Hi, we want our own triangular robot vacuum cleaner for people in flats who have given up on sweeping. We're a consumer brand without a factory. A contract manufacturer will build about 100,000 a year, so assembly can't depend on skilled adjustment, and bought parts should be ordinary catalogue types. Bristles aside, keep it within 360 mm wide, 310 mm long and 95 mm high, so that it gets under sofas, and below 2.8 kg. It has to find its own way round furniture, in the dark too, and notice what it bumps into from the front or the side.

It should clean hard floors and short carpet in a path at least 180 mm wide, sweep right into a square room corner, and hold half a litre of dust. It has to drive at 0.2 m/s or better and get over 20 mm door sills. The ratings are 14.4 V and 54 W, with 35 minutes of cleaning at that power. Hitting a wall at full speed puts 190 N on the front, and that mustn't break anything.

It must work with our existing 24 V dock. That touches two fields of 20 x 25 mm under the robot, 87 mm apart between centres and 102 mm behind the front edge. It charges unattended, so the housing round the battery must be UL 94 V-0. Owners empty the dust, wash the filter and clear hair from the brush without tools. Changing the battery may take a screwdriver.

**Design reasoning**

**What the floor asks of it**

At 2.5 kg the robot weighs 24.5 N. On a sill the two driven wheels may carry all of it, 12.3 N each. For carpet I allow 0.15 N m per wheel. On a 69 mm tyre that is 0.15 / 0.0345 = 4.3 N, so the pair pushes with a third of the weight. The energy follows from the ratings: 54 W for 35 minutes is 31.5 Wh.

**Fitting brush, dust and battery into a triangle**

The wide edge leads and carries the brush roll, ahead of the wheels. Between the wheels there are only 173 mm from tub to tub, less than the 180 mm path even before bearings and drive. Ahead of them, the bristle rows are 198 mm long.

The bin takes the middle. It has a mean area of about 13,700 mm² and 46 mm of depth under the filter, which gives 0.63 litres. One flat battery under it would be simpler to wire, but its 19.4 mm would leave 26 mm of depth and 0.36 litres. So there are two packs of two 18650 cells, on edge in the rear flanks, with the fan between them in the tail.

A spinning range finder on the roof would add about 20 mm to a deck at 85 mm and break the 95 mm limit. Instead, a camera looks through the middle of the bumper. Two infrared line lasers, 228 mm apart and toed in by 25°, cross 114 / tan 25° = 244 mm ahead of themselves. One glass-filled PBT carrier holds all three, so their angles come from one mould half.

**Wheels that follow the floor**

Each wheel hangs on an arm 52.2 mm long that swings 39°. From its running height the wheel can drop 32 mm. A motor on the wheel's own axis would reach to 58 mm from the middle, where the bin is 76 mm wide to each side. So the motor lies on the arm's pivot, ahead of the wheel, and its sleeve is the pivot bearing.

The spring pulls 14.4 N at a lever of 28 mm, which puts 14.4 x 28 / 52.2 = 7.7 N on the running tyre. The arm's own weight adds to that.

Three spur stages (12/42, 12/42, 12/54) give 55:1. With 0.9 per stage, the motor's stall torque of 0.016 N m becomes 0.64 N m at the wheel. A tyre with 12.3 N on it and a friction of 1 slips at 0.42 N m, so the wheel slips before the motor stalls. At 0.15 N m the motor runs at about 4,000 rpm, which is 72 rpm at the wheel and 0.26 m/s.

The last mesh sets the gear materials. At 0.6 N m its teeth carry 0.6 / 0.0162 = 37 N, or 37 / (3.9 x 0.6 x 0.3) = 53 MPa. That is too near acetal's yield for a gear that runs daily, so the second gear is PA6-GF30 and the axle gear sintered steel. The first gear sees less than half that stress and stays acetal. The inner axle bush carries 20 N from the wheel and up to 22 N from the teeth, together about 42 / (6 x 6) = 1.2 MPa.

**Roll, side brush and corners**

The roll has two rubber blades and two bristle rows, 36 mm across, set in a vee so that a row meets the floor gradually. A size 385 motor drives it through a 12/48 gear pair and a 16/20 belt, 5:1. Stall gives 0.05 x 5 = 0.25 N m before losses, against 0.036 N m of running load at 1,500 rpm. The belt runs on fixed centres, so nobody has to tension it. Ball bearings stand on both sides of the driven pulley and at the roll's far end.

The side brush stands in a pod at the front right corner. With the robot pressed into a square corner, that corner is 49 mm from the brush axis, and the tufts reach 56 mm. The robot therefore follows walls on its right. A bought 2 W gear motor drives the brush, which pushes onto a square stub and is held by a magnet.

**Air and the lift-out bin**

Air rises from the roll chamber into the bin, passes up through foam and fleece, and goes back under the lid to the fan and out through both flanks. The fan is a bought 30 W blower on rubber mounts.

The bin's port faces lean by 20°. Their foam is squeezed 0.75 mm, so it touches only in the last 0.75 / sin 20° = 2.2 mm of the way down. Upright faces would drag the foam over the whole port height. The lean also lets a rubber flap, 0.5 mm thick and glued inside the bin above the inlet, fall shut by its own weight when the fan stops. A thumb slide frees the bin, and a spring plunger lifts it 6 mm.

**A bumper that feels the side**

The bumper rides on two posts in vee-shaped windows, which turn 2.1 mm of sideways push into 1.8 mm to the rear. The switches trip after 1.1 mm. After 3 mm the skirt meets ribs on the chassis. If only two of them share the 190 N, each bears on about 2 x 3.4 mm, at 14 MPa. That is well within PC-ABS, which yields at about 50 MPa.

**Materials and processes at 100,000 a year**

Nearly all housings are injection moulded, with draft and thin, even walls. Side openings need slides, so I keep them to ports, vents, windows and hooks. The chassis and battery lids are flame-retardant PC-ABS V0, and the visible shells PC-ABS. Gear and belt cases are PA6-GF30, which holds the gear centres. Ducts and wheel housings are ABS. Tyres and roll blades are TPE moulded onto their carriers.

The axle is turned and milled from stainless 303. The charging plates are stamped brass, nickel-plated, with tabs folded over inside. Seals are die-cut foam, and the inlet's flap is die-cut EPDM sheet. Motors, fan, bearings, bushes, switches and screws are catalogue parts. The packs hold standard cells in a keyed case.

**Wires**

The rear looms run beside the bin well to the boards at the front, outside the dusty air. Each wheel motor turns on its own axis when the arm swings, so its six cores need only a short bight. The roll has two wires to each pole. The display lead has enough slack to be plugged before the top goes on.

**Assembly and service**

Gear arms, roll drive, fan and optics are built as units and lowered into the chassis from above. The bumper follows, then the top shell. The flanks slide on from behind, and shell and flanks are screwed from below. Rollers, roll and packs go in last.

The owner lifts out the bin, and frees the roll by pressing two tabs and sliding its lid. Each battery lid hangs on two hooks and has one screw.

**Check against the brief**

The model that follows still lacks three changes named below, the higher bumper edge, the floor sensors and plugs that can't be swapped, and can't be released without them.

- Size: met, 326 x 280 x 85 mm of 360 x 310 x 95. Mass: met, 2.5 of 2.8 kg.
- Path: met, 198 mm for 180. Square corner: met on the right-hand side, with 7 mm to spare. Dust: to be tested. There are 0.63 litres under the filter, but only about 0.34 of them lie below the inlet's lower edge, so the rubber flap has to hold back the rest. Half a litre stands 160,000 / 14,000 = 11 mm above that edge, 9 mm short of the filter frame. Whether the flap still opens against it, and what suction it costs, is to be tested.
- Speed: met, 0.26 m/s under carpet load for 0.2. Run time: met on a fresh battery, 14.4 V x 2.5 Ah / 54 W = 40 minutes for 35. Ageing may take an eighth of the capacity before it's missed; how many charges that allows is to be tested.
- Ratings: 14.4 V met, by two 7.2 V packs in series. Fan 30 W, roll 9 W, side brush 2 W, wheels 6 W and boards 4 W make 51 W before converter losses; whether the whole draws 54 W is to be measured.
- Dock fields: met, 20.4 x 25 mm, 86.6 mm apart and 101.7 mm behind the front edge. Tool-free bin, filter and roll: met by thumb slide, lift-out frame and tabs. Battery change: met, one screw a lid. Washing suits the foam, but water can discharge the electret fleece, so its filtering after a wash is to be tested.
- V-0 housing: met by chassis, lids and the contact block in each bay's roof. That block is bought in V-0 PA6, as a plain one would leave 17 x 6 mm of the roof unprotected. The lids are 2.2 - 0.5 = 1.7 mm thick under their mark, so the PC-ABS grade must be rated V-0 at that.
- Assembly without skilled adjustment: met for the mechanics; whether camera and lasers need calibrating is to be tested. Catalogue parts: met except for the packs, whose keyed case is made to order. Would you accept that one exception?
- Front and side bumps: met by the travel above for the front half, which the bumper wraps. No switch feels a touch on the flanks behind it, so the controller also takes it for a bump when the wheels steer a turn that the gyroscope doesn't show; how light a touch that notices is to be tested.
- 190 N: to be tested. The stop ribs hold it, but a flat wall touches the bumper at 43 mm height and the ribs end at 17.5 mm, so the bumper also tips and loads its weld to the skirt. The weld's stress under that moment, about 190 x (43 - 22) = 4,000 N mm at the seam's height of 22 mm, is to be worked out first.
- Sills of 20 mm: missed with a square edge, to be tested with a sloping one. The wheels drop far enough, but the bumper's lower edge is at 14 mm, so a square-edged sill is taken for a wall. That edge must rise above 20 mm, and the bumper's posts and stop ribs with it, over a ramp on the chassis whose slope is to be worked out; whether the robot then climbs a square edge is to be tested.
- Pick-up on hard floor and carpet, and finding the way, also in the dark: to be tested.

Some weak spots remain. No sensor looks down at the floor. The drop switches stop the drives only after 1.5 s, so that sills don't trip them, and stairs therefore depend on camera and lasers. On a hard floor the motors come near their free 5,200 rpm, which gives 0.34 m/s. In that time the robot drives up to 0.34 x 1.5 = 0.51 m and can fall on someone, so infrared floor sensors must go into the chassis's front edge, in the middle and at both corners, and stop the wheels at once. Their stopping distance is to be tested, with the side brush's tufts sweeping under the right-hand one. Dark carpet may trip them, and whether the way down from a 20 mm sill does is to be tested too. Until they are in, the guard against stairs counts as missed. In the middle only 4 mm lie between the roll chamber's wall and the pushed-in skirt, with the roll lid below, so the sensors' room, windows and leads are to be worked out together with the ramp. The bin's plunger loads the deck at the latch all the time; I estimate 0.7 mm of bow at 12 to 13 MPa, close to the creep limit, to be watched in the life test. The creep is to be worked out before release, and the deck ribbed at the latch if it's too large. Several plugs on the main board are alike, and only lead length and colour tell them apart. A swap could put the dock's 24 V on a switch input, so they must get different series, pole counts or keys.

design.py (build123d, millimetres) builds the pieces and their assembly, and ends with product, the parts list, where each made piece names the folder of its shop programs. Its other words: bodies: what moves as one, the first standing still; joins: how the copies of a body hold; joints: a tree, each at 0 in the pose drawn; stops: copies that meet at the end of a range; couples: gears, screws, belts and cables; followers: pushed along until they touch; springs: their two ends; cables: drawn only; order: each copy with the way it comes from, and how far; show: about six seconds of the product at work; beside: lies by the product; yearly: how many are made in a year; spec: the ratings, loads, sizes and flows of such a product; drives: what moves each axis. Part 1 of 4:

FILE: design.py
"""Sizes are in the robot's running frame: x to its right, y forward, z over the floor."""

import functools
import math

from build123d import *


# Skin. An outline is a list of corners (x, y, radius); a side curve is three points (inset from the plan, z).
HEIGHT = 85
BELLY = 5
PLAN = ((25, -101.5, 38), (114, 63, 45), (110.5, 103.5, 32))  # centre and radius of the right-hand corners, from the tail forward
BUMPER_PLAN = ((30.5, -104.5, 38), *PLAN[1:])  # its ends stand proud of the flanks
PLAN_ARCS = (300, 500, 1500, 400)  # flank, cheek, front, tail
SKIRT_Z, SEAM_Z, WAIST_Z, CREASE_Z = 14, 22, 43, 68
BOWL = ((13.7, BELLY), (6.2, 13), (1.7, SEAM_Z))
LOWER_BARREL = ((1.7, SEAM_Z), (0.5, 32), (0, WAIST_Z))
UPPER_BARREL = ((0, WAIST_Z), (0.7, 56), (2.4, CREASE_Z))
CROWN = ((2.4, CREASE_Z), (12.5, 77.6), (26, HEIGHT))
BARREL_ROOM = ((3.9, SEAM_Z), (4.7, CREASE_Z))  # straight, so that the core draws
SOLE = ((70.5, BELLY), (91, 3), (127, BELLY))  # (y, z) of the ridge that carries the suction opening
POD = [(118, 125.4, 0), (157, 122.3, 10), (167.9, 80, 14), (152, 57, 0), (118, 57, 0)]
POD_Z, POD_SHOULDER = 6.5, 57
WALL, THIN, WELL_WALL, CROWN_WALL = 3, 2.2, 2.6, 2.5
PLAY, CRUSH = 0.25, 0.2  # between mouldings; interference of crush ribs

# Screws for plastics: pilot and clearance holes, bosses
PILOT, CLEAR, BOSS = 2.3, 3.2, 6.4  # for 2.9
SMALL_PILOT, SMALL_CLEAR, SMALL_BOSS = 1.75, 2.4, 4.8  # for 2.2
TOWER_BORE, TOWER_Z = 6.7, 60

# Belly
SHELL_SCREWS = [(73.2, 35.4), (-73.2, 35.4), (-53.6, 62)]
HOUSING_SCREW = (133.2, 58)
LABEL, LABEL_Y, LABEL_T = (79.5, 46), -34.6, 0.2
PLATE_X, PLATE_Y, PLATE, PLATE_T, PLATE_Z = 43.3, 38, (20.4, 25), 0.4, 4.4
PLATE_HOLDER, PLATE_SEAT, PLATE_TAB = (29.4, 34.6), 6.6, 5
FRONT_ROLLER = dict(x=98.7, y=73.5, d=11, width=8, pin=2.5, pin_length=16)
REAR_ROLLER = dict(x=27.3, y=-110, d=18, width=9.4, pin=3, pin_length=18)
PIN_BARB, PIN_LIP, PIN_LIP_LENGTH, PIN_SLOT = 0.22, 1.2, 6, 1  # the front barb of each seat stands on a sprung lip between slots
REAR_SKID = (43, 10.8, 2.2)  # half length, half width, z
CROSS_RIBS = [(70, 92, 31), *[(y, 88, 11) for y in (14, 0, -14, -28)], (-42, 82, 11), (-56, 70, 11), (-74.5, 56, 22), (-125.5, 25, 22)]  # y, half length, top
LONG_RIBS = [(12, -74, 70, 11), (25.5, -102, -74, 22), (25.5, -74, 70, 11), (62, -56, 56, 11)]  # x, from y, to y, top

# Battery bays, in a frame along the lid's inner edge
BAY_FRAME = Location((55, -74.6, 0), (0, 0, 51.6))
BAY = [(-27.5, -2.2, 2), (-27.5, -23, 2), (44.5, -23, 2), (44.5, -2.2, 2)]
BAY_ROOF = 48
BATTERY_SCREW = (-7.5, 4.5)
BATTERY_LID = [(-30.5, -40, 0), (55, -40, 0), (55, 0, 7), (-1.2, 0, 1), (-1.2, 10.8, 6.2), (-13.8, 10.8, 6.2), (-13.8, 0, 1), (-30.5, 0, 7)]
BATTERY_TABS, BATTERY_TAB, BATTERY_TAB_INSET = (-8, 32), (1.6, 10), 8.6
BATTERY_HOOK, LEDGE_Z, LEDGE_SLOPE = (1.4, 2), 16.4, 30  # reach and height of each tab's hook, and the chassis's ledge under it
BATTERY_HINGE, BATTERY_SWING, BATTERY_SHIFT = (12, -31.4, 13.5), 12, 0.5  # the unscrewed lid swings down about its rim, then slips off its ledges
BATTERY_MARK = [(1, -7.5), (17.5, -7.5), (17.5, -9.5), (20.5, -9.5), (20.5, -13.5), (17.5, -13.5), (17.5, -15.5), (1, -15.5)]
BAY_SHELL_SCREW, BAY_FLANK_SCREWS = (14, -5.6), [(-14, -18.6), (36, -18.6)]
CONTACT_AT, CONTACT, CONTACT_HEIGHT, CONTACT_POLES = (0, -12.6), (17, 6), 9, (-6, -2, 2, 6)
PACK, PACK_Z = (70, 19.4, 38.4), 8.2  # two 18650 cells
PACK_KEY = (2.4, 3)  # depth and width of the groove in its rear end
BULKHEAD, BULKHEAD_TOP, BULKHEAD_NOTCH = (44.3, 46.9), 80.3, (-9.5, 1.5, 70.5)  # shuts the fan's exhaust into the tail

# Wheel arms. An arm's own frame: x from the pivot to the axle, z outboard
PIVOT_Y, PIVOT_Z, ARM_X = 53, 32, 112
ARM_DROP, ARM_SWING = 35, 39
MODULE, BACKLASH, SHIFT = 0.6, 0.06, 0.3  # backlash of each gear
PINION_TEETH, STEP_TEETH, AXLE_TEETH = 12, 42, 54
STEP = MODULE * (PINION_TEETH + STEP_TEETH) / 2
ARM = 2 * STEP + MODULE * (PINION_TEETH + AXLE_TEETH) / 2
CASE_LOBES = [(0, 0, 14.6), (ARM, 0, 18.4)]
CASE_WALL, CASE_SEAM, CASE_WIDTH = 1.4, 7.5, 14.5
CASE_SCREWS, CASE_LUG = [(23.5, -15.8), (39.3, 15.5), (-9.8, 0)], 6.6  # the first one's lug is the drop stop
STEP_GEAR_Z, STEP_PIN_Z, STEP_PINION, STEP_WHEEL, STEP_BORE = (5.4, 1.8), (2, -1), 4.2, 3, 2.12
GEAR_PIN, PIN_PLAY = (2, 11.8), 0.3  # a needle roller, shut in between two blind holes with end play
SLEEVE, SLEEVE_LENGTH = 28.6, 26
SADDLE_X = (108.4, 111.8)
SPRING_LEVER, SPRING_LEAN, SPRING_X, SPRING_ANCHOR = 29.5, 105.5, 118.5, -10
LEVER_Z, EYE_R, ANCHOR = 4.5, 3, (3, 3.8)
FINGER_Y, FINGER_Z = 55, (15.4, 12)  # works the drop switch
WHEEL_D, WHEEL_WIDTH, WHEEL_X, RIM_D, TREAD_BLOCKS = 69, 16, 95, 62, 18
AXLE_D, AXLE_TIP, AXLE_FLAT = 6, 4, 2.3
AXLE_START, AXLE_SHOULDER, AXLE_END = -12.5, 8.9, 12.9
AXLE_FLATS = (-5.2, 1.8)  # the wheel's flat ends, the gear's begins
GEAR_FLAT_PLAY = 0.12  # across the flats, between the milled axle and its gear as sintered
AXLE_GEAR, CLIP, CLIP_GROOVE = 3.9, (4, 9, 0.7), 0.75  # the gear's width; DIN 6799 4 behind it
CLIP_Z = AXLE_FLATS[1] + AXLE_GEAR + 0.15
WHEEL_MOTOR = dict(d=24.4, length=30.8, boss=6.4, shaft=2, reach=12.6, screws=8.5, depth=3.5, seat=2)  # size 370
TUB = [(89.7, 68.3, 2), (89.7, -34.8, 2), (112.6, -34.8, 3), (128.6, -5, 6), (127.3, 68.3, 2)]
WELL_REAR = -30.6
MAST, MAST_D, MAST_TOP, TIE_D, TIE_Z = (66, 67.3), 4, 58, 10, 54.5  # the wheel's wires are tied to it
HOUSING_LUGS = [(84.2, -14), (84.2, 24)]
DROP_SWITCH_X, DROP_SWITCH_Z = 120.4, 10.6

# Brush roll and its lid
ROLL_Y, ROLL_Z, ROLL_D, CHAMBER_D = 104, 17.5, 36, 38
CHAMBER_X = (-103, 108)
CORE_D, CORE_BORE, CORE_FLAT, CORE_X, GROOVE_Z, GROOVE = 17, 10, 4.3, (-97, 104), 6.3, 2.2
VEE_ROOT, VEE_TIP, ROLL_TURN = 3, 10, 8
CAP_D, CAP_X, ROLL_SHIFT = 18, -106, 6.6
HEXAGON = 6  # across the flats of the drive socket
CAP_BEARING = (6, 10, 3)  # MR106
OPENING, EDGE_NOTCH, END_STRIP = (-102, 107.6, 92.8, 117.6), (96.5, 120.5), (7, 0.6)
LID_RIBS = (-81, -39, 0, 39, 81)
LID_X, LID_REAR, LID_STEP, LID_TOP, LID_END_TOP = (-113.3, 117.3, 123.6), 81.5, 94.6, 6.6, 7.8
LID_TAB, LID_TAB_Y = (65.7, 83), 65.3
TAB_T, TAB_TRAVEL, TONGUE, SILL, SILL_Z, BARB = 1.3, 1, 8, 1, 7, 0.6  # each tab's tongue hooks behind a sill of the chassis
LID_HOOKS, LID_SLIDE = [(-109.6, 118.3), (-109.6, 87.4), (113.6, 118.3), (113.6, 87.4)], 2.9
LIP_X, LIP_Y, LIP = -1, 89.6, (182, 3.6, 1)
LIP_SEAT, LIP_BRIDGE = 1.2, 10  # the lip's groove is that deep, and bridged behind each rib
CHIMNEY, CHIMNEY_Z = (32, 85.1, 100), 40

# Roll drive, in a frame with x forward, y up and z outboard
DRIVE_X, DRIVE_SEAM, DRIVE_WIDTH = 109.9, 11.6, 13.2
BELT_PITCH, BELT_TEETH, BELT_WIDTH, BELT_Z, BELT_SPAN, BELT_BEARING = 2, 55, 4, 6.4, 36.98, 116.5  # GT2
PULLEY_TEETH, DRIVER_TEETH, COUNTER_TEETH, MOTOR_BEARING = 16, 20, 48, 46
COUNTER_PIN, COUNTER_PIN_Z, COUNTER_BUSH = (3, 13.8), -1.7, (3.04, 5, 6)
COVER_BEARING, COVER_FLANGE = (4, 7, 2.5), (8.2, 0.6)  # MF74
DRIVE_SCREWS, DRIVE_LUGS, DRIVE_LUG_X = [(106, 44), (86, 30.5)], (82.6, 119.4), 103.4
ROLL_MOTOR = dict(d=27.7, length=37.8, boss=10, shaft=2.3, reach=7, screws=8, depth=3, seat=1.5)  # size 385

# Side brush
STUB, RECESS_D, RECESS_Z, STUB_SQUARE, STUB_TIP_Z = (139, 99), 26.5, 16.2, 4, 6.5  # the hub hangs level with the belly
SIDE_MOTOR, SIDE_SCREWS = (-1.4, -10), [(9.6, -1.5), (-9.6, 1.5)]
SCOOP = (15.5, 33)
HUB_D, HUB_HEIGHT, HUB_CHAMFER, TUFTS, TUFT_D, TUFT_LENGTH, TUFT_DROOP = 21, 5, 1.5, 8, 2.5, 52, 14
HUB_MAGNET = (6, 1.5)
BRUSH_AT = (-135, -127, 12)

# Bumper and flanks
BUMPER_END, FLANK_START, BUMPER_TRAVEL, SKIRT_INSET = -15, -19.5, 3, 7
END_REBATE, TONGUE_TOP = (4, 0.8), 79.8
GUIDES, GUIDE_D, GUIDE_TOP = [(141, 34), (-141, 34)], 5, 17
GUIDE_WINDOW = [(0.3, 0), (2.1, 1.8), (0.7, BUMPER_TRAVEL + 0.2)]  # a post's way in the skirt: the vee turns a push from the side into one to the rear
BUMPER_STOPS = (30, 90)  # ribs of the chassis that end its travel and take a hard knock
CAMERA_WINDOW, LASER_WINDOW, PANE = (-22, 22, 45.5, 64.5), (104, 121, 45.5, 64.5), 1.2
BUMPER_SPRING_X, BUMPER_SWITCH_X, BUMPER_RIB_Y, SPRING_SEAT_Y, SPRING_TONGUE = 45, 98, 131, 116.4, 8
VENT_AT, VENT_BEARING, VENT_PITCH, VENT_ROWS = (61, -121), -48, 5.2, (46.3, 4.4, 8)

# Top shell, bin and air path
DECK = ((25, -101.5, 38), (112.8, 59.7, 45), (110.3, 100.2, 32))  # the plan, drawn back by the bumper's travel
CAP_EDGE, CAP_LEDGE = [tuple((x + more, y, r) for x, y, r in plan) for plan, more in ((PLAN, 1.2), (DECK, -1.5))]  # leave the bumper its sideways travel
DECK_INSET, DECK_UNDER, SEAT_Z, LENS_T = 26.3, 82.4, 82.8, 1
DECK_SEAM = (-60, 0.6, 0.4)  # y, width, depth
SHIELD = [(26, -99, 15), (81, -36, 150), (112, 44, 40), (90, 82, 14)]
DISH, DISH_DEPTH = [(44, -54, 22), (68, -26, 40), (68, 12, 40), (49, 46, 24)], 5
BIN = [(52, -62, 8), (76, -33, 8), (76, 13, 8), (54, 53, 8)]
BIN_WELL = [(52.4, -64, 9), (76.8, -33.4, 9), (76.8, 13.8, 9), (54.4, 55, 9)]
BIN_DRAFT, BIN_FLOOR, FILTER_Z, FILTER_SEAL_Z, FILTER_RIM_Z, LID_SKIRT_Z = 1.5, 14.2, 62, 63.6, 66, 75.6
FILTER, FILTER_Y, FLEECE_T = (116, 76, 5), -5, 1.5
FILTER_GRID, FILTER_BAR, GRID_Z, GRID_T = (8, 4), 1.8, 72, 3
INLET, OUTLET, SEAL_WIDTH, SEAL_T = (30, 42, 54), (27, 66, 75.6), 3, 3  # half width, from z, to z
INLET_Y, OUTLET_Y, PORT_SLOPE, SLOPE_FOOT = 48.2, -64.9, 20, 37.5  # the bin's port faces lean, so that their seals touch in the last 2.2 only
FLAP_T, FLAP_LAP, FLAP_Z, FLAP_SWING = 0.5, 2.5, (54.5, 59), 35  # the inlet's flap: its overlap, the heights of its glued strip, and how far the air swings it
SEAL_GAP, BIN_SEAL, BIN_SEAL_T, BIN_SQUEEZE, BIN_RIBS_Y, WELL_RIB_X = 2.25, 2.4, 1.5, 0.6, (-24, 4), 42
BUTTON, BUTTON_Y, BUTTON_TRAVEL, CATCH_Y = (25, 9), 69.5, 2.6, 77.4
MAGNET_AT, MAGNET = (-25, 68), (10, 5)  # 10 mT at the Hall switch
TAIL_MAGNET_AT, TAIL_MAGNET, TAIL_GAP = (0, -88), (10, 2), 0.4  # a pair holds the lid's tail flush with 8 N
EJECTOR_AT, EJECTOR, EJECTOR_LIFT = (25, 66), (6, 20), 6  # lifts the freed bin's lid to the fingers
FAN_Y, FAN_D, FAN_Z, FAN_INLET, FAN_INLET_Z, FAN_LUG = -100, 62, 27.5, 24, 59.7, 25.5
FAN_SEAL_T, FAN_SLEEVE = 4, 4  # each fan screw tightens on a sleeve inside a grommet
RUBBER_GROMMET_HOLE = 6  # hole in the panel
RUBBER_GROMMET_T = 1.5  # panel thickness
RUBBER_GROMMET_BORE = 4  # bore, for the sleeve
RUBBER_GROMMET_OD = 9  # flange diameter
RUBBER_GROMMET_F = 1.5  # flange thickness, each side
RUBBER_GROMMET_H = 4.5  # height over all
RUBBER_GROMMET_SKIN = 0  # skin that closes the bore at the outer face, 0 if open
DUCT_Z, DUCT_LUG = 62.5, (36, -82)
CHANNEL_LUG = (38.5, 89)

# Optics and boards
CARRIER_Z, CARRIER_TOP = 42, 44
CARRIER_SCREWS = [(-92, 119.4), (28, 119.4)]
CAMERA_Y, EYE_Z = 116, 54
LASER_AT, LASER_TOE, LASER_D, LASER_LENGTH = (114, 125), 25, 6, 10
SPEAKER_BEARING, SPEAKER_Z, SPEAKER_D, SPEAKER_T = -43.5, 57, 20, 5.5  # on the left battery bay, behind the vents
SPEAKER_SEAL, SPEAKER_GAP = 4, 3  # its foam ring is squeezed by a quarter
MAIN_BOARD, MAIN_Z, MAIN_T = (-112, 63, 69, 111), 59, 1.6
MAIN_SCREWS, MAIN_REST = [(x, y) for x in (-107.5, 58.5) for y in (74.6, 106.5)], (39.2, 80.5)
VISION_BOARD, VISION_Z, VISION_T = (-103, -43, 71, 112), 46.5, 1.2
VISION_SCREWS = [(x, y) for x in (-99.5, -46.5) for y in (74.5, 108.5)]
DISPLAY_BOARD, DISPLAY_Z, DISPLAY_T = (-68, 68, 85.5, 104), 77.9, 1
DISPLAY_SCREWS, DISPLAY_WINDOW = [(-64, 95), (64, 95)], (-59, 59, 87, 103)
KEYS = [(x, 96.8) for x in (-55, -45, 45, 55)]  # economy, spot, start and home
PLUG_PITCH = {"VH side": 3.96, "XH": 2.5, "PH": 2, "GH": 1.25, "SH": 1, "SH side": 1}  # JST
MAIN_SOCKETS = {  # x, y, family, poles, bearing from pin 1
    "left pack": (-93.5, 84.5, "VH side", 4, 0),
    "right pack": (45, 93, "VH side", 4, 0),
    "left wheel": (-75, 74, "PH", 6, 0),
    "right wheel": (28, 74, "PH", 6, 0),
    "left drop": (-107, 83, "PH", 2, 0),
    "right drop": (58, 83, "PH", 2, 0),
    "left bumper": (-80, 106.5, "PH", 2, 0),
    "right bumper": (28, 107, "PH", 2, 0),
    "fan": (-59.5, 74, "XH", 4, 0),
    "charge": (-42, 74, "PH", 2, 0),
    "side brush": (15, 74, "PH", 2, 0),
    "roll": (15, 107, "XH", 4, 0),
    "vision": (-107, 94, "PH", 4, 90),
    "display": (-5, 107, "PH", 4, 0),
}
# The loudspeaker's plug is of another series than the lasers', so that their leads can't be swapped
VISION_SOCKETS = {"main": (-99, 92, "SH side", 4, 270), "left laser": (-90, 108, "SH", 2, 0), "right laser": (-56, 108, "SH", 2, 0), "loudspeaker": (-66, 102, "GH", 2, 0)}
DISPLAY_SOCKETS = {"main": (-8, 94.8, "SH", 4, 0)}

# Lever microswitch, 13 x 6. Its lever trips after 0.8 of 2 mm, and is pressed 1.4. Its tags, from the hinge on: COM, NO, NC
SWITCH, SWITCH_PINS, SWITCH_HINGE, SWITCH_REACH, SWITCH_LIFT, SWITCH_PRESS = (12.8, 6.5, 5.8), 6.5, (-5.4, 5.3), 10.8, 12.5, 7.5
SWITCH_TAGS, SWITCH_PILOT = 5.08, 1.55
LONG_REACH, LONG_PRESS = 22, 1.3  # the bumper's have a long lever, pressed 0.5 at rest: it trips after 1.1 more, and has 3.5

# Springs: wire, outside diameter, active coils, free length
# The arm springs put 7.7 N on each running wheel, the others hold the bumper out with 2.7 N and the button with 1.3 N
# An arm spring is close-wound, with 2.2 N of initial tension; its hooks bear behind the anchor and in the eye, 6.6 further apart than its ends as drawn
ARM_SPRING, BUMPER_SPRING, BUTTON_SPRING = (0.7, 6.5, 39, 38), (0.4, 6, 7, 21), (0.35, 3.6, 10, 18)


# ---------------------------------------------------------------- plane geometry
def tan(degrees):
    return math.tan(math.radians(degrees))


def polar(radius, degrees, about=(0, 0)):
    return about[0] + radius * math.cos(math.radians(degrees)), about[1] + radius * math.sin(math.radians(degrees))


def bearing(a, b):
    return math.degrees(math.atan2(b[1] - a[1], b[0] - a[0]))


def rect(x0, x1, y0, y1, radius=0):
    return [(x0, y0, radius), (x1, y0, radius), (x1, y1, radius), (x0, y1, radius)]


def around(at, size, radius=0):
    return rect(at[0] - size[0] / 2, at[0] + size[0] / 2, at[1] - size[1] / 2, at[1] + size[1] / 2, radius)


def whole(half):
    """A symmetric outline from its right half."""
    return [*half, *[(-x, *rest) for x, *rest in reversed(half)]]


def lobes(circles):
    """The outline that wraps circles (x, y, radius), taken anticlockwise."""
    normals = [bearing(a, b) - math.degrees(math.acos((a[2] - b[2]) / math.dist(a[:2], b[:2]))) for a, b in zip(circles, circles[1:] + circles[:1])]
    corners = []
    for k, (x, y, radius) in enumerate(circles):
        wrap = (normals[k] - normals[k - 1]) % 360
        corners += [(*polar(radius / math.cos(math.radians(wrap / 4)), normals[k - 1] + share * wrap, (x, y)), radius) for share in (0.25, 0.75)]
    return corners


def rim(corners, z, grow=0):
    """The edges of an outline at height z, grown all round."""
    points = [Vector(c[0], c[1], z) for c in corners]
    hand = math.copysign(1, sum(a.cross(b).Z for a, b in zip(points, points[1:] + points[:1])))
    ends = []
    for k, p in enumerate(points):
        a, b = (p - points[k - 1]).normalized(), (points[(k + 1) % len(points)] - p).normalized()
        p = p + Vector(a.Y + b.Y, -a.X - b.X) * (hand * grow / (1 + a.dot(b)))
        if len(corners[k]) < 3 or not corners[k][2]:
            ends.append((p,))
            continue
        radius, half = max(corners[k][2] + grow * math.copysign(1, hand * a.cross(b).Z), 0.2), math.radians(a.get_angle(b)) / 2
        ends.append((p - a * (radius * math.tan(half)), p + (b - a).normalized() * (radius / math.cos(half) - radius), p + b * (radius * math.tan(half))))
    edges = []
    for here, there in zip(ends, ends[1:] + ends[:1]):
        if len(here) == 3:
            edges.append(Edge.make_three_point_arc(*here))
        if (there[0] - here[-1]).length > 1e-5:
            edges.append(Edge.make_line(here[-1], there[0]))
    return edges


# ---------------------------------------------------------------- features with draft
def pad(corners, z0, z1, grow=0, draft=1):
    """An outline at z0, drawn to z1; it narrows on the way by the draft."""
    first = rim(corners, z0, grow)
    if not draft:
        return Solid.extrude(Face(Wire(first)), (0, 0, z1 - z0))
    last, sides = rim(corners, z1, grow - abs(z1 - z0) * tan(draft)), []
    for a, b in zip(first, last):
        if a.geom_type == GeomType.LINE:
            sides.append(Face(Wire.make_polygon([a @ 0, a @ 1, b @ 1, b @ 0])))
        elif math.dist(tuple(a.arc_center)[:2], tuple(b.arc_center)[:2]) < 1e-6:
            sides.append(Face.revolve(Edge.make_line(a @ 0, b @ 0), math.degrees(a.length / a.radius), Axis(a.arc_center, (a @ 0 - a.arc_center).cross(a % 0))))
        else:
            sides.append(Face.make_surface_from_curves(a, b))
    return Solid(Shell([*sides, Face(Wire(first)), Face(Wire(last))])).fix()


def post(at, d, z0, z1, draft=0.5):
    """A round boss or pin, d across at z0."""
    plane, length = Plane((at[0], at[1], z0), z_dir=(0, 0, z1 - z0)), abs(z1 - z0)
    return Solid.make_cone(d / 2, d / 2 - length * tan(draft), length, plane) if draft else Solid.make_cylinder(d / 2, length, plane)


def hole(at, d, z0, z1):
    return post(at, d, z0, z1, 0)


def slab(x0, x1, y0, y1, z0, z1):
    return Solid.make_box(abs(x1 - x0), abs(y1 - y0), abs(z1 - z0), Plane((min(x0, x1), min(y0, y1), min(z0, z1))))


def across(corners, x0, x1, grow=0):
    """A side outline (y, z), drawn across the robot."""
    return Plane.YZ * pad(corners, x0, x1, grow, 0)


def ahead(corners, y0, y1, grow=0, draft=1):
    """A front outline (x, z), drawn along the robot."""
    return Plane.XZ * pad(corners, -y0, -y1, grow, draft)


def arch(y, z, radius, x0, x1, foot=0):
    """A tunnel across the robot: a half round on legs that splay by a degree."""
    top, low = radius * tan(44.5), (z + radius - foot) * tan(1)
    return across([(y - top - low, foot), (y + top + low, foot), (y + top, z + radius, radius), (y - top, z + radius, radius)], x0, x1)


def both(*shapes):
    """Features of the right side, and their mirror images."""
    return [copy for shape in shapes for copy in (shape, shape.mirror(Plane.YZ))]


def in_bay(at):
    return tuple((BAY_FRAME * Pos(*at)).position)[:2]


# ---------------------------------------------------------------- the skin
@functools.cache
def plan_arcs(plan):
    """The twelve tangent arcs of a plan: centre, radius, first and last bearing."""
    corners, (flank, cheek, front, tail), sides = whole(plan), PLAN_ARCS, []
    for a, b, radius in zip(corners, corners[1:] + corners[:1], (flank, cheek, front, cheek, flank, tail)):
        base, to_a, to_b = math.dist(a[:2], b[:2]), radius - a[2], radius - b[2]
        centre = polar(to_a, bearing(a, b) + math.degrees(math.acos((to_a**2 + base**2 - to_b**2) / (2 * to_a * base))), a)
        sides.append((centre, radius, bearing(centre, a), bearing(centre, b)))
    return [arc for k, side in enumerate(sides) for arc in ((corners[k][:2], corners[k][2], sides[k - 1][3], side[2]), side)]


def front_at(x, inset):
    """The y of the bumper's front, that far inside its plan."""
    (_, y), radius, _, _ = plan_arcs(BUMPER_PLAN)[5]
    return y + math.sqrt((radius - inset) ** 2 - x**2)


def room_inset(z):
    """Of the inner face of bumper and flanks."""
    (low, z0), (high, z1) = BARREL_ROOM
    return low + (high - low) * (z - z0) / (z1 - z0)


def hull(*profile, plan=PLAN):
    """The plan carried along a side profile of (inset, z): two points give a straight wall, three a curved one."""
    faces, rims = [], ([], [])
    for centre, radius, first, last in plan_arcs(plan):
        turn = (last - first) % 360
        points = [Vector(*polar(radius - inset, first, centre), z) for inset, z in profile]
        edge = Edge.make_line(*points) if len(points) == 2 else Edge.make_three_point_arc(*points)
        faces.append(Face.revolve(edge, turn, Axis((*centre, 0), (0, 0, 1))))
        for edges, (inset, z) in zip(rims, (profile[0], profile[-1])):
            edges.append(Edge.make_three_point_arc(*[(*polar(radius - inset, first + share * turn, centre), z) for share in (0, 0.5, 1)]))
    return Solid(Shell(faces + [Face(Wire(edges)) for edges in rims])).fix()


def inset_at(curve, z, depth=0):
    """How far inside the plan a side curve lies at height z, depth under the skin."""
    arc = Edge.make_three_point_arc(*curve)
    return arc.arc_center.X - math.sqrt((arc.radius - depth) ** 2 - (z - arc.arc_center.Y) ** 2)


def skin(curve, z0, z1, depth=0, plan=PLAN):
    """The solid inside one band of the skin."""
    return hull(*[(inset_at(curve, z, depth), z) for z in (z0, (z0 + z1) / 2, z1)], plan=plan)


def barrel(depth=0, plan=PLAN):
    lower, upper = [hull(*[(inset + depth, z) for inset, z in curve], plan=plan) for curve in (LOWER_BARREL, UPPER_BARREL)]
    return lower + upper


def band(inset, thickness, z0, z1, plan=PLAN):
    """A low locating lip that follows the plan."""
    way = math.copysign(1, z1 - z0)
    return hull((inset, z0), (inset + 0.1, z1), plan=plan) - hull((inset + thickness + 0.1, z0 - way), (inset + thickness - 0.05, z1 + way), plan=plan)


# ---------------------------------------------------------------- teeth
def gear(teeth, shift, z0, z1, turn=0):
    """Involute teeth of 20 degrees; one stands at the bearing turn, counted in pitches."""
    base, tip, root = MODULE * teeth / 2 * math.cos(math.radians(20)), MODULE * (teeth / 2 + 0.95 + shift), MODULE * (teeth / 2 - 1.25 + shift)
    involute = lambda angle: math.tan(angle) - angle
    half = lambda r: math.degrees((math.pi / 2 + 2 * shift * tan(20) - BACKLASH / MODULE) / teeth + involute(math.radians(20)) - involute(math.acos(min(base / r, 1))))
    foot, edges = max(base, root), []
    for k in range(teeth):
        at = lambda r, side, step=0: (*polar(r, (k + step + turn) * 360 / teeth + side * half(r)), z0)
        edges += [Edge.make_three_point_arc(*[at(r, side) for r in (foot, (foot + tip) / 2, tip)]) for side in (-1, 1)]
        edges += [Edge.make_line(at(root, side), at(foot, side)) for side in (-1, 1) if foot > root]
        edges += [Edge.make_line(at(tip, -1), at(tip, 1)), Edge.make_line(at(root, 1), at(root, -1, 1))]
    return Solid.extrude(Face(Wire(edges)), (0, 0, z1 - z0))


def pitch_radius(teeth):
    return teeth * BELT_PITCH / (2 * math.pi)


def pulley(teeth, z0, z1):
    """GT2 teeth, with a groove on the x axis."""
    outer, edges = pitch_radius(teeth) - 0.28, []
    for k in range(teeth):
        at = lambda along, depth, step=0: (*polar(outer - depth, (k + step) * 360 / teeth + math.degrees(along / outer)), z0)
        edges += [Edge.make_three_point_arc(at(-0.68, 0), at(0, 0.76), at(0.68, 0)), Edge.make_line(at(0.68, 0), at(-0.68, 0, 1))]
    return Solid.extrude(Face(Wire(edges)), (0, 0, z1 - z0))


def flatted(d, flat, z0, z1, draft=0, sides=(1,)):
    """A round with a flat, that far from the axis, toward +x or on both sides."""
    return post((0, 0), d, z0, z1, draft).cut(*[pad(rect(side * flat, side * d, -d, d), z0, z1, draft=-draft) for side in sides])


def crush_ribs(at, crest, root, z0, z1):
    """Eight sharp ribs that take up a moulding's scatter in a press fit; crest and root are diameters."""
    return [pad([polar(crest / 2, 45 * k + 22.5, at), *[polar(root / 2, 45 * k + 22.5 + math.degrees(way / root), at) for way in (-1.4, 1.4)]], z0, z1, draft=0) for k in range(8)]


def ribbed_seat(at, d, z0, z1):
    """The room for a bush or bearing, d across."""
    return hole(at, d + 0.1, z0, z1).cut(*crush_ribs(at, d - CRUSH, d + 0.5, z0, z1))


def hexagon(flats):
    return [polar(flats / math.sqrt(3), 60 * k) for k in range(6)]


# ---------------------------------------------------------------- places that follow from the sizes
def on_arm(at, drop=ARM_DROP):
    """(y, z) of a point of the arm."""
    x, y = polar(math.hypot(*at), bearing((0, 0), at) - drop)
    return PIVOT_Y - x, PIVOT_Z + y


def off_arm(y, z):
    """The point of the arm that lies there when it is swung out."""
    return polar(math.dist((y, z), (PIVOT_Y, PIVOT_Z)), bearing((y, PIVOT_Z), (PIVOT_Y, z)) + ARM_DROP)


WELL_FRONT = on_arm(CASE_SCREWS[0])[0] + CASE_LUG / 2
WELL = [(89.9, WELL_FRONT, 1.5), (92.2, WELL_REAR, 3), (113, WELL_REAR, 3), (128.4, 0, 6), (127.2, WELL_FRONT, 0.6)]
RAISED_AXLE = on_arm((ARM, 0), ARM_DROP - ARM_SWING)
HOUSING_ROOF = RAISED_AXLE[1] + CASE_LOBES[1][2]
SPRING_EYE = polar(SPRING_LEVER, SPRING_LEAN)
DROP_SWITCH_Y = FINGER_Y + 1.5 + SWITCH_HINGE[1] + polar(SWITCH_REACH, SWITCH_LIFT - SWITCH_PRESS)[1] + 0.15
DROP_SWITCH = (DROP_SWITCH_X, DROP_SWITCH_Y)
LONG_TIP = polar(LONG_REACH, SWITCH_LIFT - LONG_PRESS, SWITCH_HINGE)
BUMPER_SWITCH = (BUMPER_SWITCH_X - LONG_TIP[0], front_at(BUMPER_SWITCH_X, room_inset(CARRIER_TOP + SWITCH[2] / 2 + 1.6)) - LONG_TIP[1] - 0.15)
FLOOR = BELLY + WALL
TAB_X = sum(LID_TAB) / 2
ARM_SPRING_Y, ARM_SPRING_Z = on_arm(SPRING_EYE)
COUNTER = polar(BELT_SPAN, BELT_BEARING, (ROLL_Y, ROLL_Z))
ROLL_MOTOR_AT = polar(MODULE * (PINION_TEETH + COUNTER_TEETH) / 2, MOTOR_BEARING, COUNTER)
DRIVE_LOBES = [(ROLL_Y, ROLL_Z, 9), (*ROLL_MOTOR_AT, 12.5), (*COUNTER, 16.8)]
COVER_BEARING_Z, COUNTER_BUSH_Z = DRIVE_WIDTH - COVER_BEARING[2], BELT_Z + BELT_WIDTH - COUNTER_BUSH[2]
FAN_LUGS = [(side * FAN_LUG, FAN_Y + way * FAN_LUG) for side in (1, -1) for way in (1, -1)]
BAY_TOWERS = [in_bay(at) for at in (BAY_SHELL_SCREW, *BAY_FLANK_SCREWS)]
REAR_SHELL_SCREWS = whole(BAY_TOWERS[:1])


# ---------------------------------------------------------------- chassis and its lids
def under_sole():
    """All that lies under the belly, the sole and the scoop that the side brush sweeps."""
    (inner, outer), low = SCOOP, SOLE[1][1]
    scoop = Solid.make_cone(outer + (outer - inner) / (POD_Z - low), inner, POD_Z - low + 1, Plane((*STUB, low - 1)))
    return [across([(-150, BELLY), *SOLE, (150, BELLY), (150, 0), (-150, 0)], -180, 180), scoop]


def bumper_zone(end=FLANK_START, z=SKIRT_Z - 0.4):
    return across([(end, SEAM_Z), (end, 99), (150, 99), (150, z), (end + SEAM_Z - z, z)], -180, 180)


def pod_foot(depth=0):
    """The chassis's share of the corner pod."""
    return pad(POD, SKIRT_Z, POD_Z + depth, -3 - 1.2 * depth, 30)


def roll_lid_outline():
    left, right, end = LID_X
    tabs = [corner for a, b in (LID_TAB[::-1], LID_TAB) for s in [1 if a < b else -1] for corner in ((s * a, LID_REAR, 1.5), (s * a, LID_TAB_Y, 1.5), (s * b, LID_TAB_Y, 1.5), (s * b, LID_REAR, 1.5))]
    return [(left, 135, 0), (left, LID_REAR, 2), *tabs, (right, LID_REAR, 2), (right, LID_STEP, 0), (end, LID_STEP, 0), (end, 135, 0)]


def barb_z(roller):
    return roller["d"] / 2 - 0.3 * roller["pin"]


def roller_pocket(roller, wall):
    at, top = (roller["x"], roller["y"]), roller["d"] + 1
    return [
        pad(around(at, (roller["width"] + 1.4, roller["d"] + 1.8)), 0, top + wall, wall),
        pad(around(at, (roller["pin_length"] + 0.8, roller["pin"] + 2 * (PIN_LIP + PIN_SLOT))), 0, barb_z(roller) + PIN_LIP_LENGTH + wall, wall),
    ]


def chassis_pockets(wall=0):
    """The rooms that open through the belly; grown by a wall, they are the housings inside."""
    (x0, x1), (half, rear, front) = CHAMBER_X, CHIMNEY
    ends = pad(rect(x0 - wall, x1 + 0.85 * wall, 60, 150), 0, 50, draft=0.6)
    cap_end = pad(rect(CAP_X - ROLL_SHIFT - 0.5 - wall, x0 + 3, 60, 150), 0, 50, draft=0.6)
    paired = [
        BAY_FRAME * pad(BAY, 0, BAY_ROOF + wall, wall + 0.1, 0.6),
        post(in_bay(BATTERY_SCREW), 10 + 2 * wall, 0, 9.4 + wall, 1),
        post(HOUSING_SCREW, TOWER_BORE + 0.1 + 1.7 * wall, 0, PIVOT_Z - THIN + wall),
        *[post(at, TOWER_BORE - 0.4 + 1.7 * wall, BAY_ROOF - 1, TOWER_Z - THIN + wall) for at in BAY_TOWERS],
        pad(around((PLATE_X, PLATE_Y), PLATE_HOLDER, 5.5), 3, PLATE_SEAT + wall, PLAY + wall),
        *(roller_pocket(FRONT_ROLLER, wall) + roller_pocket(REAR_ROLLER, wall) if wall else roller_pocket(FRONT_ROLLER, 0)[:1] + roller_pocket(REAR_ROLLER, 0)[:1]),
    ]
    return [
        arch(ROLL_Y, ROLL_Z, CHAMBER_D / 2 + wall, x0 - 3, x1 + 3) & ends,
        arch(ROLL_Y, ROLL_Z, CAP_D / 2 + 0.15 + wall, x0 - 15, x0 + 5) & cap_end,
        pad(rect(-half, half, rear, front), ROLL_Z - 6, CHIMNEY_Z + (0 if wall else 1), wall, 0.5),
        post(STUB, RECESS_D + 0.2 + 2 * wall, 0, RECESS_Z + wall, 1),
        pad(roll_lid_outline(), 1, LID_TOP + 0.2 + wall, PLAY + wall, 0),
        slab(CHAMBER_X[1] + 1 - wall, LID_X[2] + PLAY + wall, LID_REAR - PLAY - wall, 135, LID_TOP, LID_END_TOP + 0.2 + wall) & pad(roll_lid_outline(), 1, 12, PLAY + wall, 0),
        *[post(at, TOWER_BORE + 0.1 + 1.7 * wall, 0, TOWER_Z - THIN + wall) for at in SHELL_SCREWS],
        *both(*paired),
    ]


def battery_lid_seat(wall=0):
    """The rebate for the right battery lid; grown by a wall, it is the floor behind the lid."""
    return BAY_FRAME * pad(BATTERY_LID, 1, SKIRT_Z + 0.2 + 1.4 * wall, PLAY + 0.1 + wall, 0.6) - skin(BOWL, BELLY + THIN + wall, 20, THIN + wall)


def pin_seat(roller):
    """A round seat behind two barbs; the roller's load presses the pin into it."""
    x, y, z, pin, half = roller["x"], roller["y"], roller["d"] / 2, roller["pin"], roller["pin_length"] / 2 + 0.2
    neck, barb = pin / 2 - PIN_BARB, barb_z(roller)
    mouth = [(y - pin / 2 - 0.3, 0), (y + pin / 2 + 0.3, 0), (y + neck, barb), (y + neck, z), (y - neck, z), (y - neck, barb)]
    return [Plane.YZ * hole((y, z), pin + 0.04, x - half, x + half), across(mouth, x - half, x + half)]


def pin_slots(roller):
    """Free the lips that give way to the pin: a slot behind them, one over the pin, and one at each of its ends."""
    x, y, half, root = roller["x"], roller["y"], roller["pin_length"] / 2 - 0.3, barb_z(roller) + PIN_LIP_LENGTH
    face = y + roller["pin"] / 2
    back = face + PIN_LIP + PIN_SLOT
    slots = [rect(x - half, x + half, back - PIN_SLOT, back), *[around((x + side * half, y), (1.2, 2 * (back - y))) for side in (-1, 1)]]
    over = pad(rect(x - half, x + half, face - PIN_SLOT, face), roller["d"] / 2, root, draft=0.5)
    tips = slab(x - half, x + half, y, back - PIN_SLOT / 2, 0, barb_z(roller) - 2)
    return [*[pad(slot, root, 0, draft=-0.5) for slot in slots], over, tips]


def rear_skid(depth=0):
    length, width, z = REAR_SKID
    return pad(lobes([(side * (length - width), REAR_ROLLER["y"], width) for side in (-1, 1)]), BELLY + 3 * bool(depth), z + depth, -0.3 * depth, 38)


def switch_holes(at):
    """A switch is held by a screw in the first and a peg in the second."""
    return [(at[0] + side * SWITCH_PINS / 2, at[1]) for side in (-1, 1)]


def switch_peg(at, z):
    return hole(switch_holes(at)[1], 1.95, z - 0.5, z + SWITCH[2] - 2)


def battery_tab_place(u):
    """Just inside the chassis wall, above the right battery lid; x points outward."""
    (centre, radius, _, _), spot = plan_arcs(PLAN)[1], in_bay((u, -28))
    way = bearing(centre, spot)
    return Location((*polar(radius - BATTERY_TAB_INSET, way, centre), 0), (0, 0, way))


def hook_throat(u):
    """The room under a battery tab's hook; its slope draws the lid up as it swings shut."""
    (t, width), reach, seat, far = BATTERY_TAB, BATTERY_HOOK[0], LEDGE_Z + 0.1, 100
    tip = seat + reach * tan(LEDGE_SLOPE)
    side = [(t / 2, BELLY), (far, BELLY), (far, tip), (t / 2 + reach, tip), (t / 2, seat)]
    return battery_tab_place(u) * ahead(side, -width / 2 - 1, far, draft=0)


def battery_tab(u):
    """Hangs the lid's outer edge on the chassis."""
    (t, width), (reach, height) = BATTERY_TAB, BATTERY_HOOK
    return battery_tab_place(u) * pad(rect(-t / 2, t / 2 + reach, -width / 2, width / 2), SKIRT_Z - 2, LEDGE_Z + height, draft=0.6) - hook_throat(u)


def battery_tab_room(u):
    """A slot that passes the hook, and the ledge that it rests on."""
    (t, width), reach, place = BATTERY_TAB, BATTERY_HOOK[0], battery_tab_place(u)
    slot = pad(rect(0.2 - t / 2 - reach, t / 2, -width / 2, width / 2), FLOOR, SEAM_Z, 0.3, 0.6)
    end, rise = t / 2 + reach + PLAY, (reach + PLAY) * tan(LEDGE_SLOPE)
    ledge = ahead([(t / 2, LEDGE_Z), (end, LEDGE_Z + rise), (end, SEAM_Z), (t / 2, SEAM_Z)], -width / 2 - 0.8, width / 2 + 0.8, draft=0)
    return [place * slot, place * ledge]


def speaker_face():
    """The middle of the loudspeaker's back; z runs level, out through the left flank."""
    centre, radius, _, _ = plan_arcs(PLAN)[1]
    x, y = polar(radius - room_inset(SPEAKER_Z) - SPEAKER_GAP - SPEAKER_T, SPEAKER_BEARING, centre)
    return Plane((-x, y, SPEAKER_Z), x_dir=(0, 0, 1), z_dir=(*polar(1, 180 - SPEAKER_BEARING), 0)).location


def speaker_tab():
    """Stands on the left battery bay."""
    x, y, _ = speaker_face().position
    return Location((x, y, 0), (0, 0, 180 - SPEAKER_BEARING)) * pad(rect(-2, 0, -6, 6), BAY_ROOF + 1, SPEAKER_Z + 6, (SPEAKER_Z - BAY_ROOF - 1) * tan(1))


def bulkhead():
    """Carries a battery bay's front wall on to well, flank and deck, with a notch for the leads."""
    (rear, front), (v0, v1, z), gap = BULKHEAD, BULKHEAD_NOTCH, 0.8
    room = skin(BOWL, BELLY + 1, SEAM_Z, 1) + hull(*[(inset + gap, z) for inset, z in BARREL_ROOM]) + skin(CROWN, CREASE_Z, BULKHEAD_TOP, CROWN_WALL + gap)
    wall = BAY_FRAME * (pad(rect(rear, front, -40, 12), BELLY, BULKHEAD_TOP, draft=0.5) - pad(rect(rear - 5, front + 5, v0, v1), z, HEIGHT, draft=-2))
    return (wall & room) - bin_well(WELL_WALL + gap)


def tongue_window():
    """A roll lid's tongue comes up through it, and slides back over the sill."""
    return slab(TAB_X - TONGUE / 2 - 0.3, TAB_X + TONGUE / 2 + 0.3, LID_TAB_Y - PLAY, LID_TAB_Y + 1.5 + LID_SLIDE + PLAY, BELLY, SILL_Z + 2.8)

def make_chassis():
    inside = skin(BOWL, BELLY + 1, SEAM_Z, 1) + rear_skid(1) + hull((inset_at(BOWL, SEAM_Z, 1), SEAM_Z), (4, 70)) + pod_foot(1) + post(STUB, RECESS_D + 6, 10, 30)
    roller = FRONT_ROLLER
    with BuildPart() as chassis:
        # the bowl, with its pod and skids
        add([skin(BOWL, SOLE[1][1] - 0.5, SEAM_Z), pod_foot()])
        add(under_sole(), mode=Mode.SUBTRACT)
        add([rear_skid(), *both(pad(rect(roller["x"] - 11.4, roller["x"] + 11.4, roller["y"] - 10.2, LID_REAR - 0.5, 4.5), BELLY + 0.3, 2.8, draft=40))])
        add([skin(BOWL, FLOOR, SEAM_Z + 1, WALL), pod_foot(2), rear_skid(2), bumper_zone()], mode=Mode.SUBTRACT)
        add(band(BARREL_ROOM[0][0] + 0.3, 1.7, 18.6, SEAM_Z + 2.5) & pad(rect(-150, 150, -150, FLANK_START - 1), 0, 30))

        # housings, wheel tubs and posts inside
        tub = pad(TUB, BELLY, PIVOT_Z, WALL + 0.1, 0.7) - pad(TUB, PIVOT_Z + 1, 0, 0.3, 0.6)
        saddle = pad(rect(*SADDLE_X, WELL_FRONT + 0.1, TUB[0][1] + 1), BELLY, PIVOT_Z, 0, 0.5)
        posts = [(at, CHIMNEY_Z + 2) for at in CARRIER_SCREWS] + [(at, CHIMNEY_Z) for at in whole([CHANNEL_LUG]) + [(DRIVE_LUG_X, y) for y in DRIVE_LUGS]]
        posts += [(at, PIVOT_Z) for at in whole(HOUSING_LUGS)] + [(at, FAN_Z - RUBBER_GROMMET_F) for at in FAN_LUGS]
        inner = [*chassis_pockets(THIN), *both(battery_lid_seat(THIN), tub, saddle, post(in_bay(BATTERY_SCREW), BOSS + 0.2, 9, 20))]
        inner += [post(at, BOSS - 0.4, top, BELLY, -0.5) for at, top in posts] + [post(at, GUIDE_D + 3, BELLY, SKIRT_Z - 0.2) for at in GUIDES]
        webs = [(rect(x, TUB[0][0] - 1, y - 2.9, y + 2.9), PIVOT_Z - 0.5) for x, y in HOUSING_LUGS] + [(around((FAN_LUG, FAN_Y - FAN_LUG + 2.4), (5.8, 4.8)), REAR_ROLLER["d"] + 2.8)]
        webs += [(rect(MAST[0] - 2.1, MAST[0] + 2.1, MAST[1], CROSS_RIBS[0][0]), CROSS_RIBS[0][2] - 0.5)]
        inner += both(*[pad(web, top, BELLY, draft=-0.5) for web, top in webs])
        inner += [pad(rect(-half, half, y - 1, y + 1), BELLY, top, draft=0.5) for y, half, top in CROSS_RIBS]
        inner += both(*[pad(rect(x - 1, x + 1, rear, front), BELLY, top, draft=0.5) for x, rear, front, top in LONG_RIBS])
        inner += both(*[pad(rect(x - 1, x + 1, ROLL_Y + CHAMBER_D / 2, front_at(x + 1, SKIRT_INSET) - BUMPER_TRAVEL), BELLY, ROLL_Z, 0.09, 0.5) for x in BUMPER_STOPS])
        add(inner[0].fuse(*inner[1:]) & inside)
        add([*both(bulkhead()), speaker_tab()])
        add([post(at, GUIDE_D, SKIRT_Z - 0.5, GUIDE_TOP) for at in GUIDES] + both(switch_peg(DROP_SWITCH, DROP_SWITCH_Z)))
        add(both(*[post(at, 4.4, DROP_SWITCH_Z, FLOOR - 1, -1) for at in switch_holes(DROP_SWITCH)], post(MAST, MAST_D, MAST_TOP, FLOOR - 1, -0.5)))

        # rooms and openings in the belly
        add([*chassis_pockets(), *both(battery_lid_seat())], mode=Mode.SUBTRACT)
        key = around((BAY[0][0] + 1, CONTACT_AT[1]), (PACK_KEY[0] + 2, PACK_KEY[1] - 0.8))
        add(both(BAY_FRAME * pad(key, BAY_ROOF + 0.5, PACK_Z + 1, draft=0.5)))  # lets the pack in one way only
        sleeve = [Plane.YZ * hole((PIVOT_Y, PIVOT_Z), SLEEVE + play, x0, x1) for play, x0, x1 in ((0, 86, 91), (0.35, SADDLE_X[0] - 1, SADDLE_X[1] + 1))]
        openings = [
            pad(WELL, BELLY - 1, FLOOR + 0.1, draft=0),
            across([(WELL_FRONT - 0.1, FLOOR - 0.9), (WELL_FRONT + 1.5, FLOOR + 0.1), (WELL_FRONT - 0.1, FLOOR + 0.1)], ARM_X - 0.1, 127),
            *sleeve,
            pad(around((DROP_SWITCH_X + SWITCH_TAGS / 2, TUB[0][1] + 1), (8.6, 6)), PIVOT_Z + 1, FLOOR + 1),  # the drop switch's leads
            *pin_seat(FRONT_ROLLER),
            *pin_seat(REAR_ROLLER),
            *pin_slots(FRONT_ROLLER),
            *pin_slots(REAR_ROLLER),
            BAY_FRAME * pad(around(CONTACT_AT, CONTACT), BAY_ROOF - 1, BAY_ROOF + 3, draft=0),
            *[room for u in BATTERY_TABS for room in battery_tab_room(u)],
            *[pad(around((PLATE_X, PLATE_Y + way * (PLATE[1] / 2 + 0.6)), (PLATE_TAB + 0.4, 1)), 5, 10, draft=0) for way in (-1, 1)],
            tongue_window(),
            *[slab(TAB_X - TONGUE / 2 - 0.3, TAB_X + TONGUE / 2 + 0.3, LID_TAB_Y - LID_SLIDE - 0.4, y, z, 10) for y, z in ((LID_TAB_Y, SILL_Z), (LID_TAB_Y - PLAY - SILL, SILL_Z - BARB - 0.2))],
            slab(LID_TAB[0], LID_TAB[1], LID_TAB_Y, SOLE[0][0] + 4, BELLY, BELLY + TAB_T + TAB_TRAVEL),  # room for the pressed tab
        ]
        add(both(*openings), mode=Mode.SUBTRACT)
        add(
            [
                pad(around((0, LABEL_Y), LABEL, 2), 0, BELLY + LABEL_T + 0.05, PLAY, 0),
                post(STUB, RECESS_D + 3.6, POD_Z - 1, POD_Z + 1, 45),
                arch(ROLL_Y, ROLL_Z, 6, CHAMBER_X[1] - 2, DRIVE_X),  # the roll's spigot
                slab(DRIVE_X - 0.2, DRIVE_X + DRIVE_WIDTH + 0.3, ROLL_Y - 7.5, ROLL_Y + 7, 7, 11),  # the belt case
                *[slab(x - 2.8, x + 2.8, y - 0.1, y + 1.7 + LID_SLIDE, 6, 11) for x, y in LID_HOOKS],
            ],
            mode=Mode.SUBTRACT,
        )

        # screw holes
        holes = [post(at, PILOT, top, max(top - 24, FLOOR) if at[1] < 84 else top - 8.6) for at, top in posts] + [post(at, 2.2, GUIDE_TOP, FLOOR + 3) for at in GUIDES]
        holes += [hole(at, CLEAR, TOWER_Z - 3, TOWER_Z + 1) for at in SHELL_SCREWS + whole(BAY_TOWERS)]
        holes += both(hole(HOUSING_SCREW, CLEAR, PIVOT_Z - 3, PIVOT_Z + 1), post(in_bay(BATTERY_SCREW), PILOT, 9, 21), hole(switch_holes(DROP_SWITCH)[0], SWITCH_PILOT, DROP_SWITCH_Z, BELLY + 0.9))
        holes += [hole((STUB[0] + x, STUB[1] + y), d, RECESS_Z - 1, RECESS_Z + 3) for (x, y), d in [((0, 0), 8.2), *[(at, 2.8) for at in SIDE_SCREWS]]]
        add(holes, mode=Mode.SUBTRACT)
    return chassis.part


def lid_hook(x, y):
    """Reaches back over the chassis floor when the roll lid slides home."""
    seat = (LID_TOP if x < 0 else LID_END_TOP) + 0.2 + THIN + 0.1
    return across([(y, LID_TOP - 0.5), (y + 1.5, LID_TOP - 0.5), (y + 1.4, seat + 1.4), (y - 2.6, seat + 1.4), (y - 2.6, seat + 0.3), (y - 2, seat), (y, seat)], x - 2.5, x + 2.5)


def lid_openings():
    (left, right, rear, front), (notch_x, notch_y) = OPENING, EDGE_NOTCH
    mouth = [(left, front), (left, rear), (right - 9, rear), (right - 3, rear - 5), (right, rear - 5), (right, notch_y), (notch_x, notch_y), (notch_x, front)]
    return [pad(mouth, 8, 0, 0.1), Plane.YZ * hole((ROLL_Y, ROLL_Z), ROLL_D + 0.6, CORE_X[0] - 1, CORE_X[1] + 1)]


def tab_relief():
    """Thins the right tab to a spring, which a thumb presses in with 7 N."""
    (knee, _), (ridge, low) = SOLE[:2]
    root, top = LID_REAR - 3.5, BELLY + TAB_T
    return across([(LID_TAB_Y, top), (knee, top), (root, top - (BELLY - low) * (root - knee) / (ridge - knee)), (LID_REAR - 1.5, LID_TOP), (LID_TAB_Y, LID_TOP)], *LID_TAB)


def tab_tongue():
    """Its square barb keeps the lid from sliding until the tab is pressed; the ramp lets it shut."""
    y, face, under, low = LID_TAB_Y, LID_TAB_Y - PLAY - SILL - 0.15, SILL_Z + 0.1, SILL_Z - BARB
    side = [(y, BELLY + 1), (y + 1.5, BELLY + 1), (y + 1.5, under + TAB_T), (y - LID_SLIDE, under + TAB_T), (y - LID_SLIDE, under + 0.3), (face - 0.25, low), (face, low), (face, under), (y, under)]
    return across(side, TAB_X - TONGUE / 2, TAB_X + TONGUE / 2)


def make_roll_lid():
    (rear, front), low = OPENING[2:], SOLE[1][1]
    with BuildPart() as lid:
        add([pad(roll_lid_outline(), LID_TOP, low - 0.5), pad(roll_lid_outline(), LID_END_TOP, LID_TOP, draft=0) & slab(CHAMBER_X[1] + 1.3, 130, 60, 140, 0, 10)])
        add(skin(BOWL, low - 0.5, 9), mode=Mode.INTERSECT)
        add(under_sole(), mode=Mode.SUBTRACT)
        strip = Pos(0, 0, END_STRIP[1]) * under_sole()[0] & slab(OPENING[0] - END_STRIP[0], OPENING[0] + 1, rear, 130, 0, LID_TOP)
        add([*lid_openings(), strip], mode=Mode.SUBTRACT)
        # ribs over the opening, each behind a skid, and a ramp ahead of each front roller
        add([pad(rect(x - 1.5, x + 1.5, rear - 2.4, front + 2), low + 0.2, LID_TOP - 0.4, draft=4) for x in LID_RIBS])
        add([pad([(x - 16, front), (x + 16, front), (x + 3, front + 5.4), (x - 3, front + 5.4)], BELLY + 0.2, low + 0.2, draft=25) for x in LID_RIBS])
        x = FRONT_ROLLER["x"]
        add(both(pad([(x - 3.6, LID_REAR + 0.3), (x + 3.6, LID_REAR + 0.3), (x + 6, 88), (x - 6, 88)], BELLY - 0.6, 2.2, draft=30)))
        # hooks, catches and the stop for the roll's end cap
        add([lid_hook(*at) for at in LID_HOOKS])
        add(both(tab_relief()), mode=Mode.SUBTRACT)
        add(both(tab_tongue()))
        add(pad(rect(CAP_X - 2.4, CAP_X - 0.2, ROLL_Y - 5, ROLL_Y + 3), LID_TOP - 0.1, 12))
        arrows = [pad([(TAB_X - 4, y), (TAB_X + 4, y), (TAB_X, y + 2.8)], 0, BELLY - 0.4 - 0.09 * (y - SOLE[0][0]) + 0.7, draft=0) for y in (78.6, 83.4)]
        groove = pad(around((LIP_X, LIP_Y), (LIP[0] + 0.2, LIP[2] + 0.1)), 0, low + LIP_SEAT, draft=0)
        add([*both(*arrows), *groove.cut(*[slab(x - LIP_BRIDGE / 2, x + LIP_BRIDGE / 2, LID_REAR, rear, -1, LID_TOP) for x in LID_RIBS]).solids()], mode=Mode.SUBTRACT)
    return lid.part


def make_floor_lip():
    with BuildPart() as lip:
        with BuildSketch():
            Rectangle(*LIP[:2])
            with Locations(*[(x - LIP_X, LIP[1] / 2) for x in LID_RIBS]):
                Rectangle(LIP_BRIDGE + 0.4, 2 * LIP_SEAT, mode=Mode.SUBTRACT)
        extrude(amount=LIP[2])
    return lip.part


def make_right_battery_lid():
    with BuildPart() as lid:
        add(skin(BOWL, BELLY, SKIRT_Z))
        add(skin(BOWL, BELLY + THIN, SKIRT_Z + 1, THIN), mode=Mode.SUBTRACT)
        add(BAY_FRAME * pad(BATTERY_LID, BELLY - 1, SKIRT_Z + 1, draft=0.6), mode=Mode.INTERSECT)
        screw = in_bay(BATTERY_SCREW)
        add([post(screw, 9.3, BELLY + 1, 9.4, 1), *[battery_tab(u) for u in BATTERY_TABS]])
        add([BAY_FRAME * pad(rect(u - 0.6, u + 0.6, -17, -8), BELLY + 1, PACK_Z) for u in (-18, 36)])  # bear on the pack
        mark = pad(BATTERY_MARK, BELLY - 1, BELLY + 0.5, 0.5, 0) - pad(BATTERY_MARK, 0, BELLY + 1, -0.5, 0)
        add([post(screw, 6.4, BELLY - 1, 7.7, 1), hole(screw, CLEAR, BELLY, 11), BAY_FRAME * mark], mode=Mode.SUBTRACT)
    return lid.part


def make_left_battery_lid():
    with BuildPart() as lid:
        add(make_right_battery_lid())
        mirror(about=Plane.YZ, mode=Mode.REPLACE)
    return lid.part


def make_plate_holder():
    with BuildPart() as holder:
        with BuildSketch(Plane.XY.offset(PLATE_Z + PLATE_T)):
            RectangleRounded(*PLATE_HOLDER, 5.5)
            with GridLocations(0, PLATE[1] + 0.6, 1, 2):
                Rectangle(PLATE_TAB + 0.4, 1.8, mode=Mode.SUBTRACT)
        extrude(amount=PLATE_SEAT - PLATE_Z - PLATE_T)
    return holder.part


def charging_plate(folded):
    """A plate with a tab at each end, which passes up through holder and chassis and is folded over inside."""
    t, edge, seat, toe = PLATE_T, PLATE[1] / 2, PLATE_SEAT + THIN, 2.4
    heel = [(edge, PLATE_Z), (edge + 2 * t, PLATE_Z, 2 * t)]
    back = [(edge + t, PLATE_Z + t, t), (edge, PLATE_Z + t)]
    bent = [(edge + 2 * t, seat, 0.1), (edge + 2 * t + toe, seat), (edge + 2 * t + toe, seat + t), (edge + t, seat + t, t + 0.1)]
    straight = [(edge + 2 * t, seat + toe + t * 0.7), (edge + t, seat + toe + t * 0.7)]
    tab = across(heel + (bent if folded else straight) + back, -PLATE_TAB / 2, PLATE_TAB / 2)
    with BuildPart() as plate:
        with BuildSketch(Plane.XY.offset(PLATE_Z)):
            RectangleRounded(*PLATE, 2.5)
        extrude(amount=t)
        add([tab, tab.mirror(Plane.XZ)])
    return plate.part


def make_charging_plate():
    return charging_plate(folded=True)


def make_label():
    with BuildPart() as label:
        with BuildSketch():
            RectangleRounded(*LABEL, 2)
        extrude(amount=LABEL_T)
    return label.part


def make_screw_plug():
    with BuildPart() as plug:
        add(post((0, 0), TOWER_BORE + 0.7, 0, 3))  # soft, and squeezed by a tenth
        chamfer(plug.edges().filter_by(GeomType.CIRCLE), 0.4)
        add(post((0, 0), 4, 3, 1.4, 2), mode=Mode.SUBTRACT)
    return plug.part
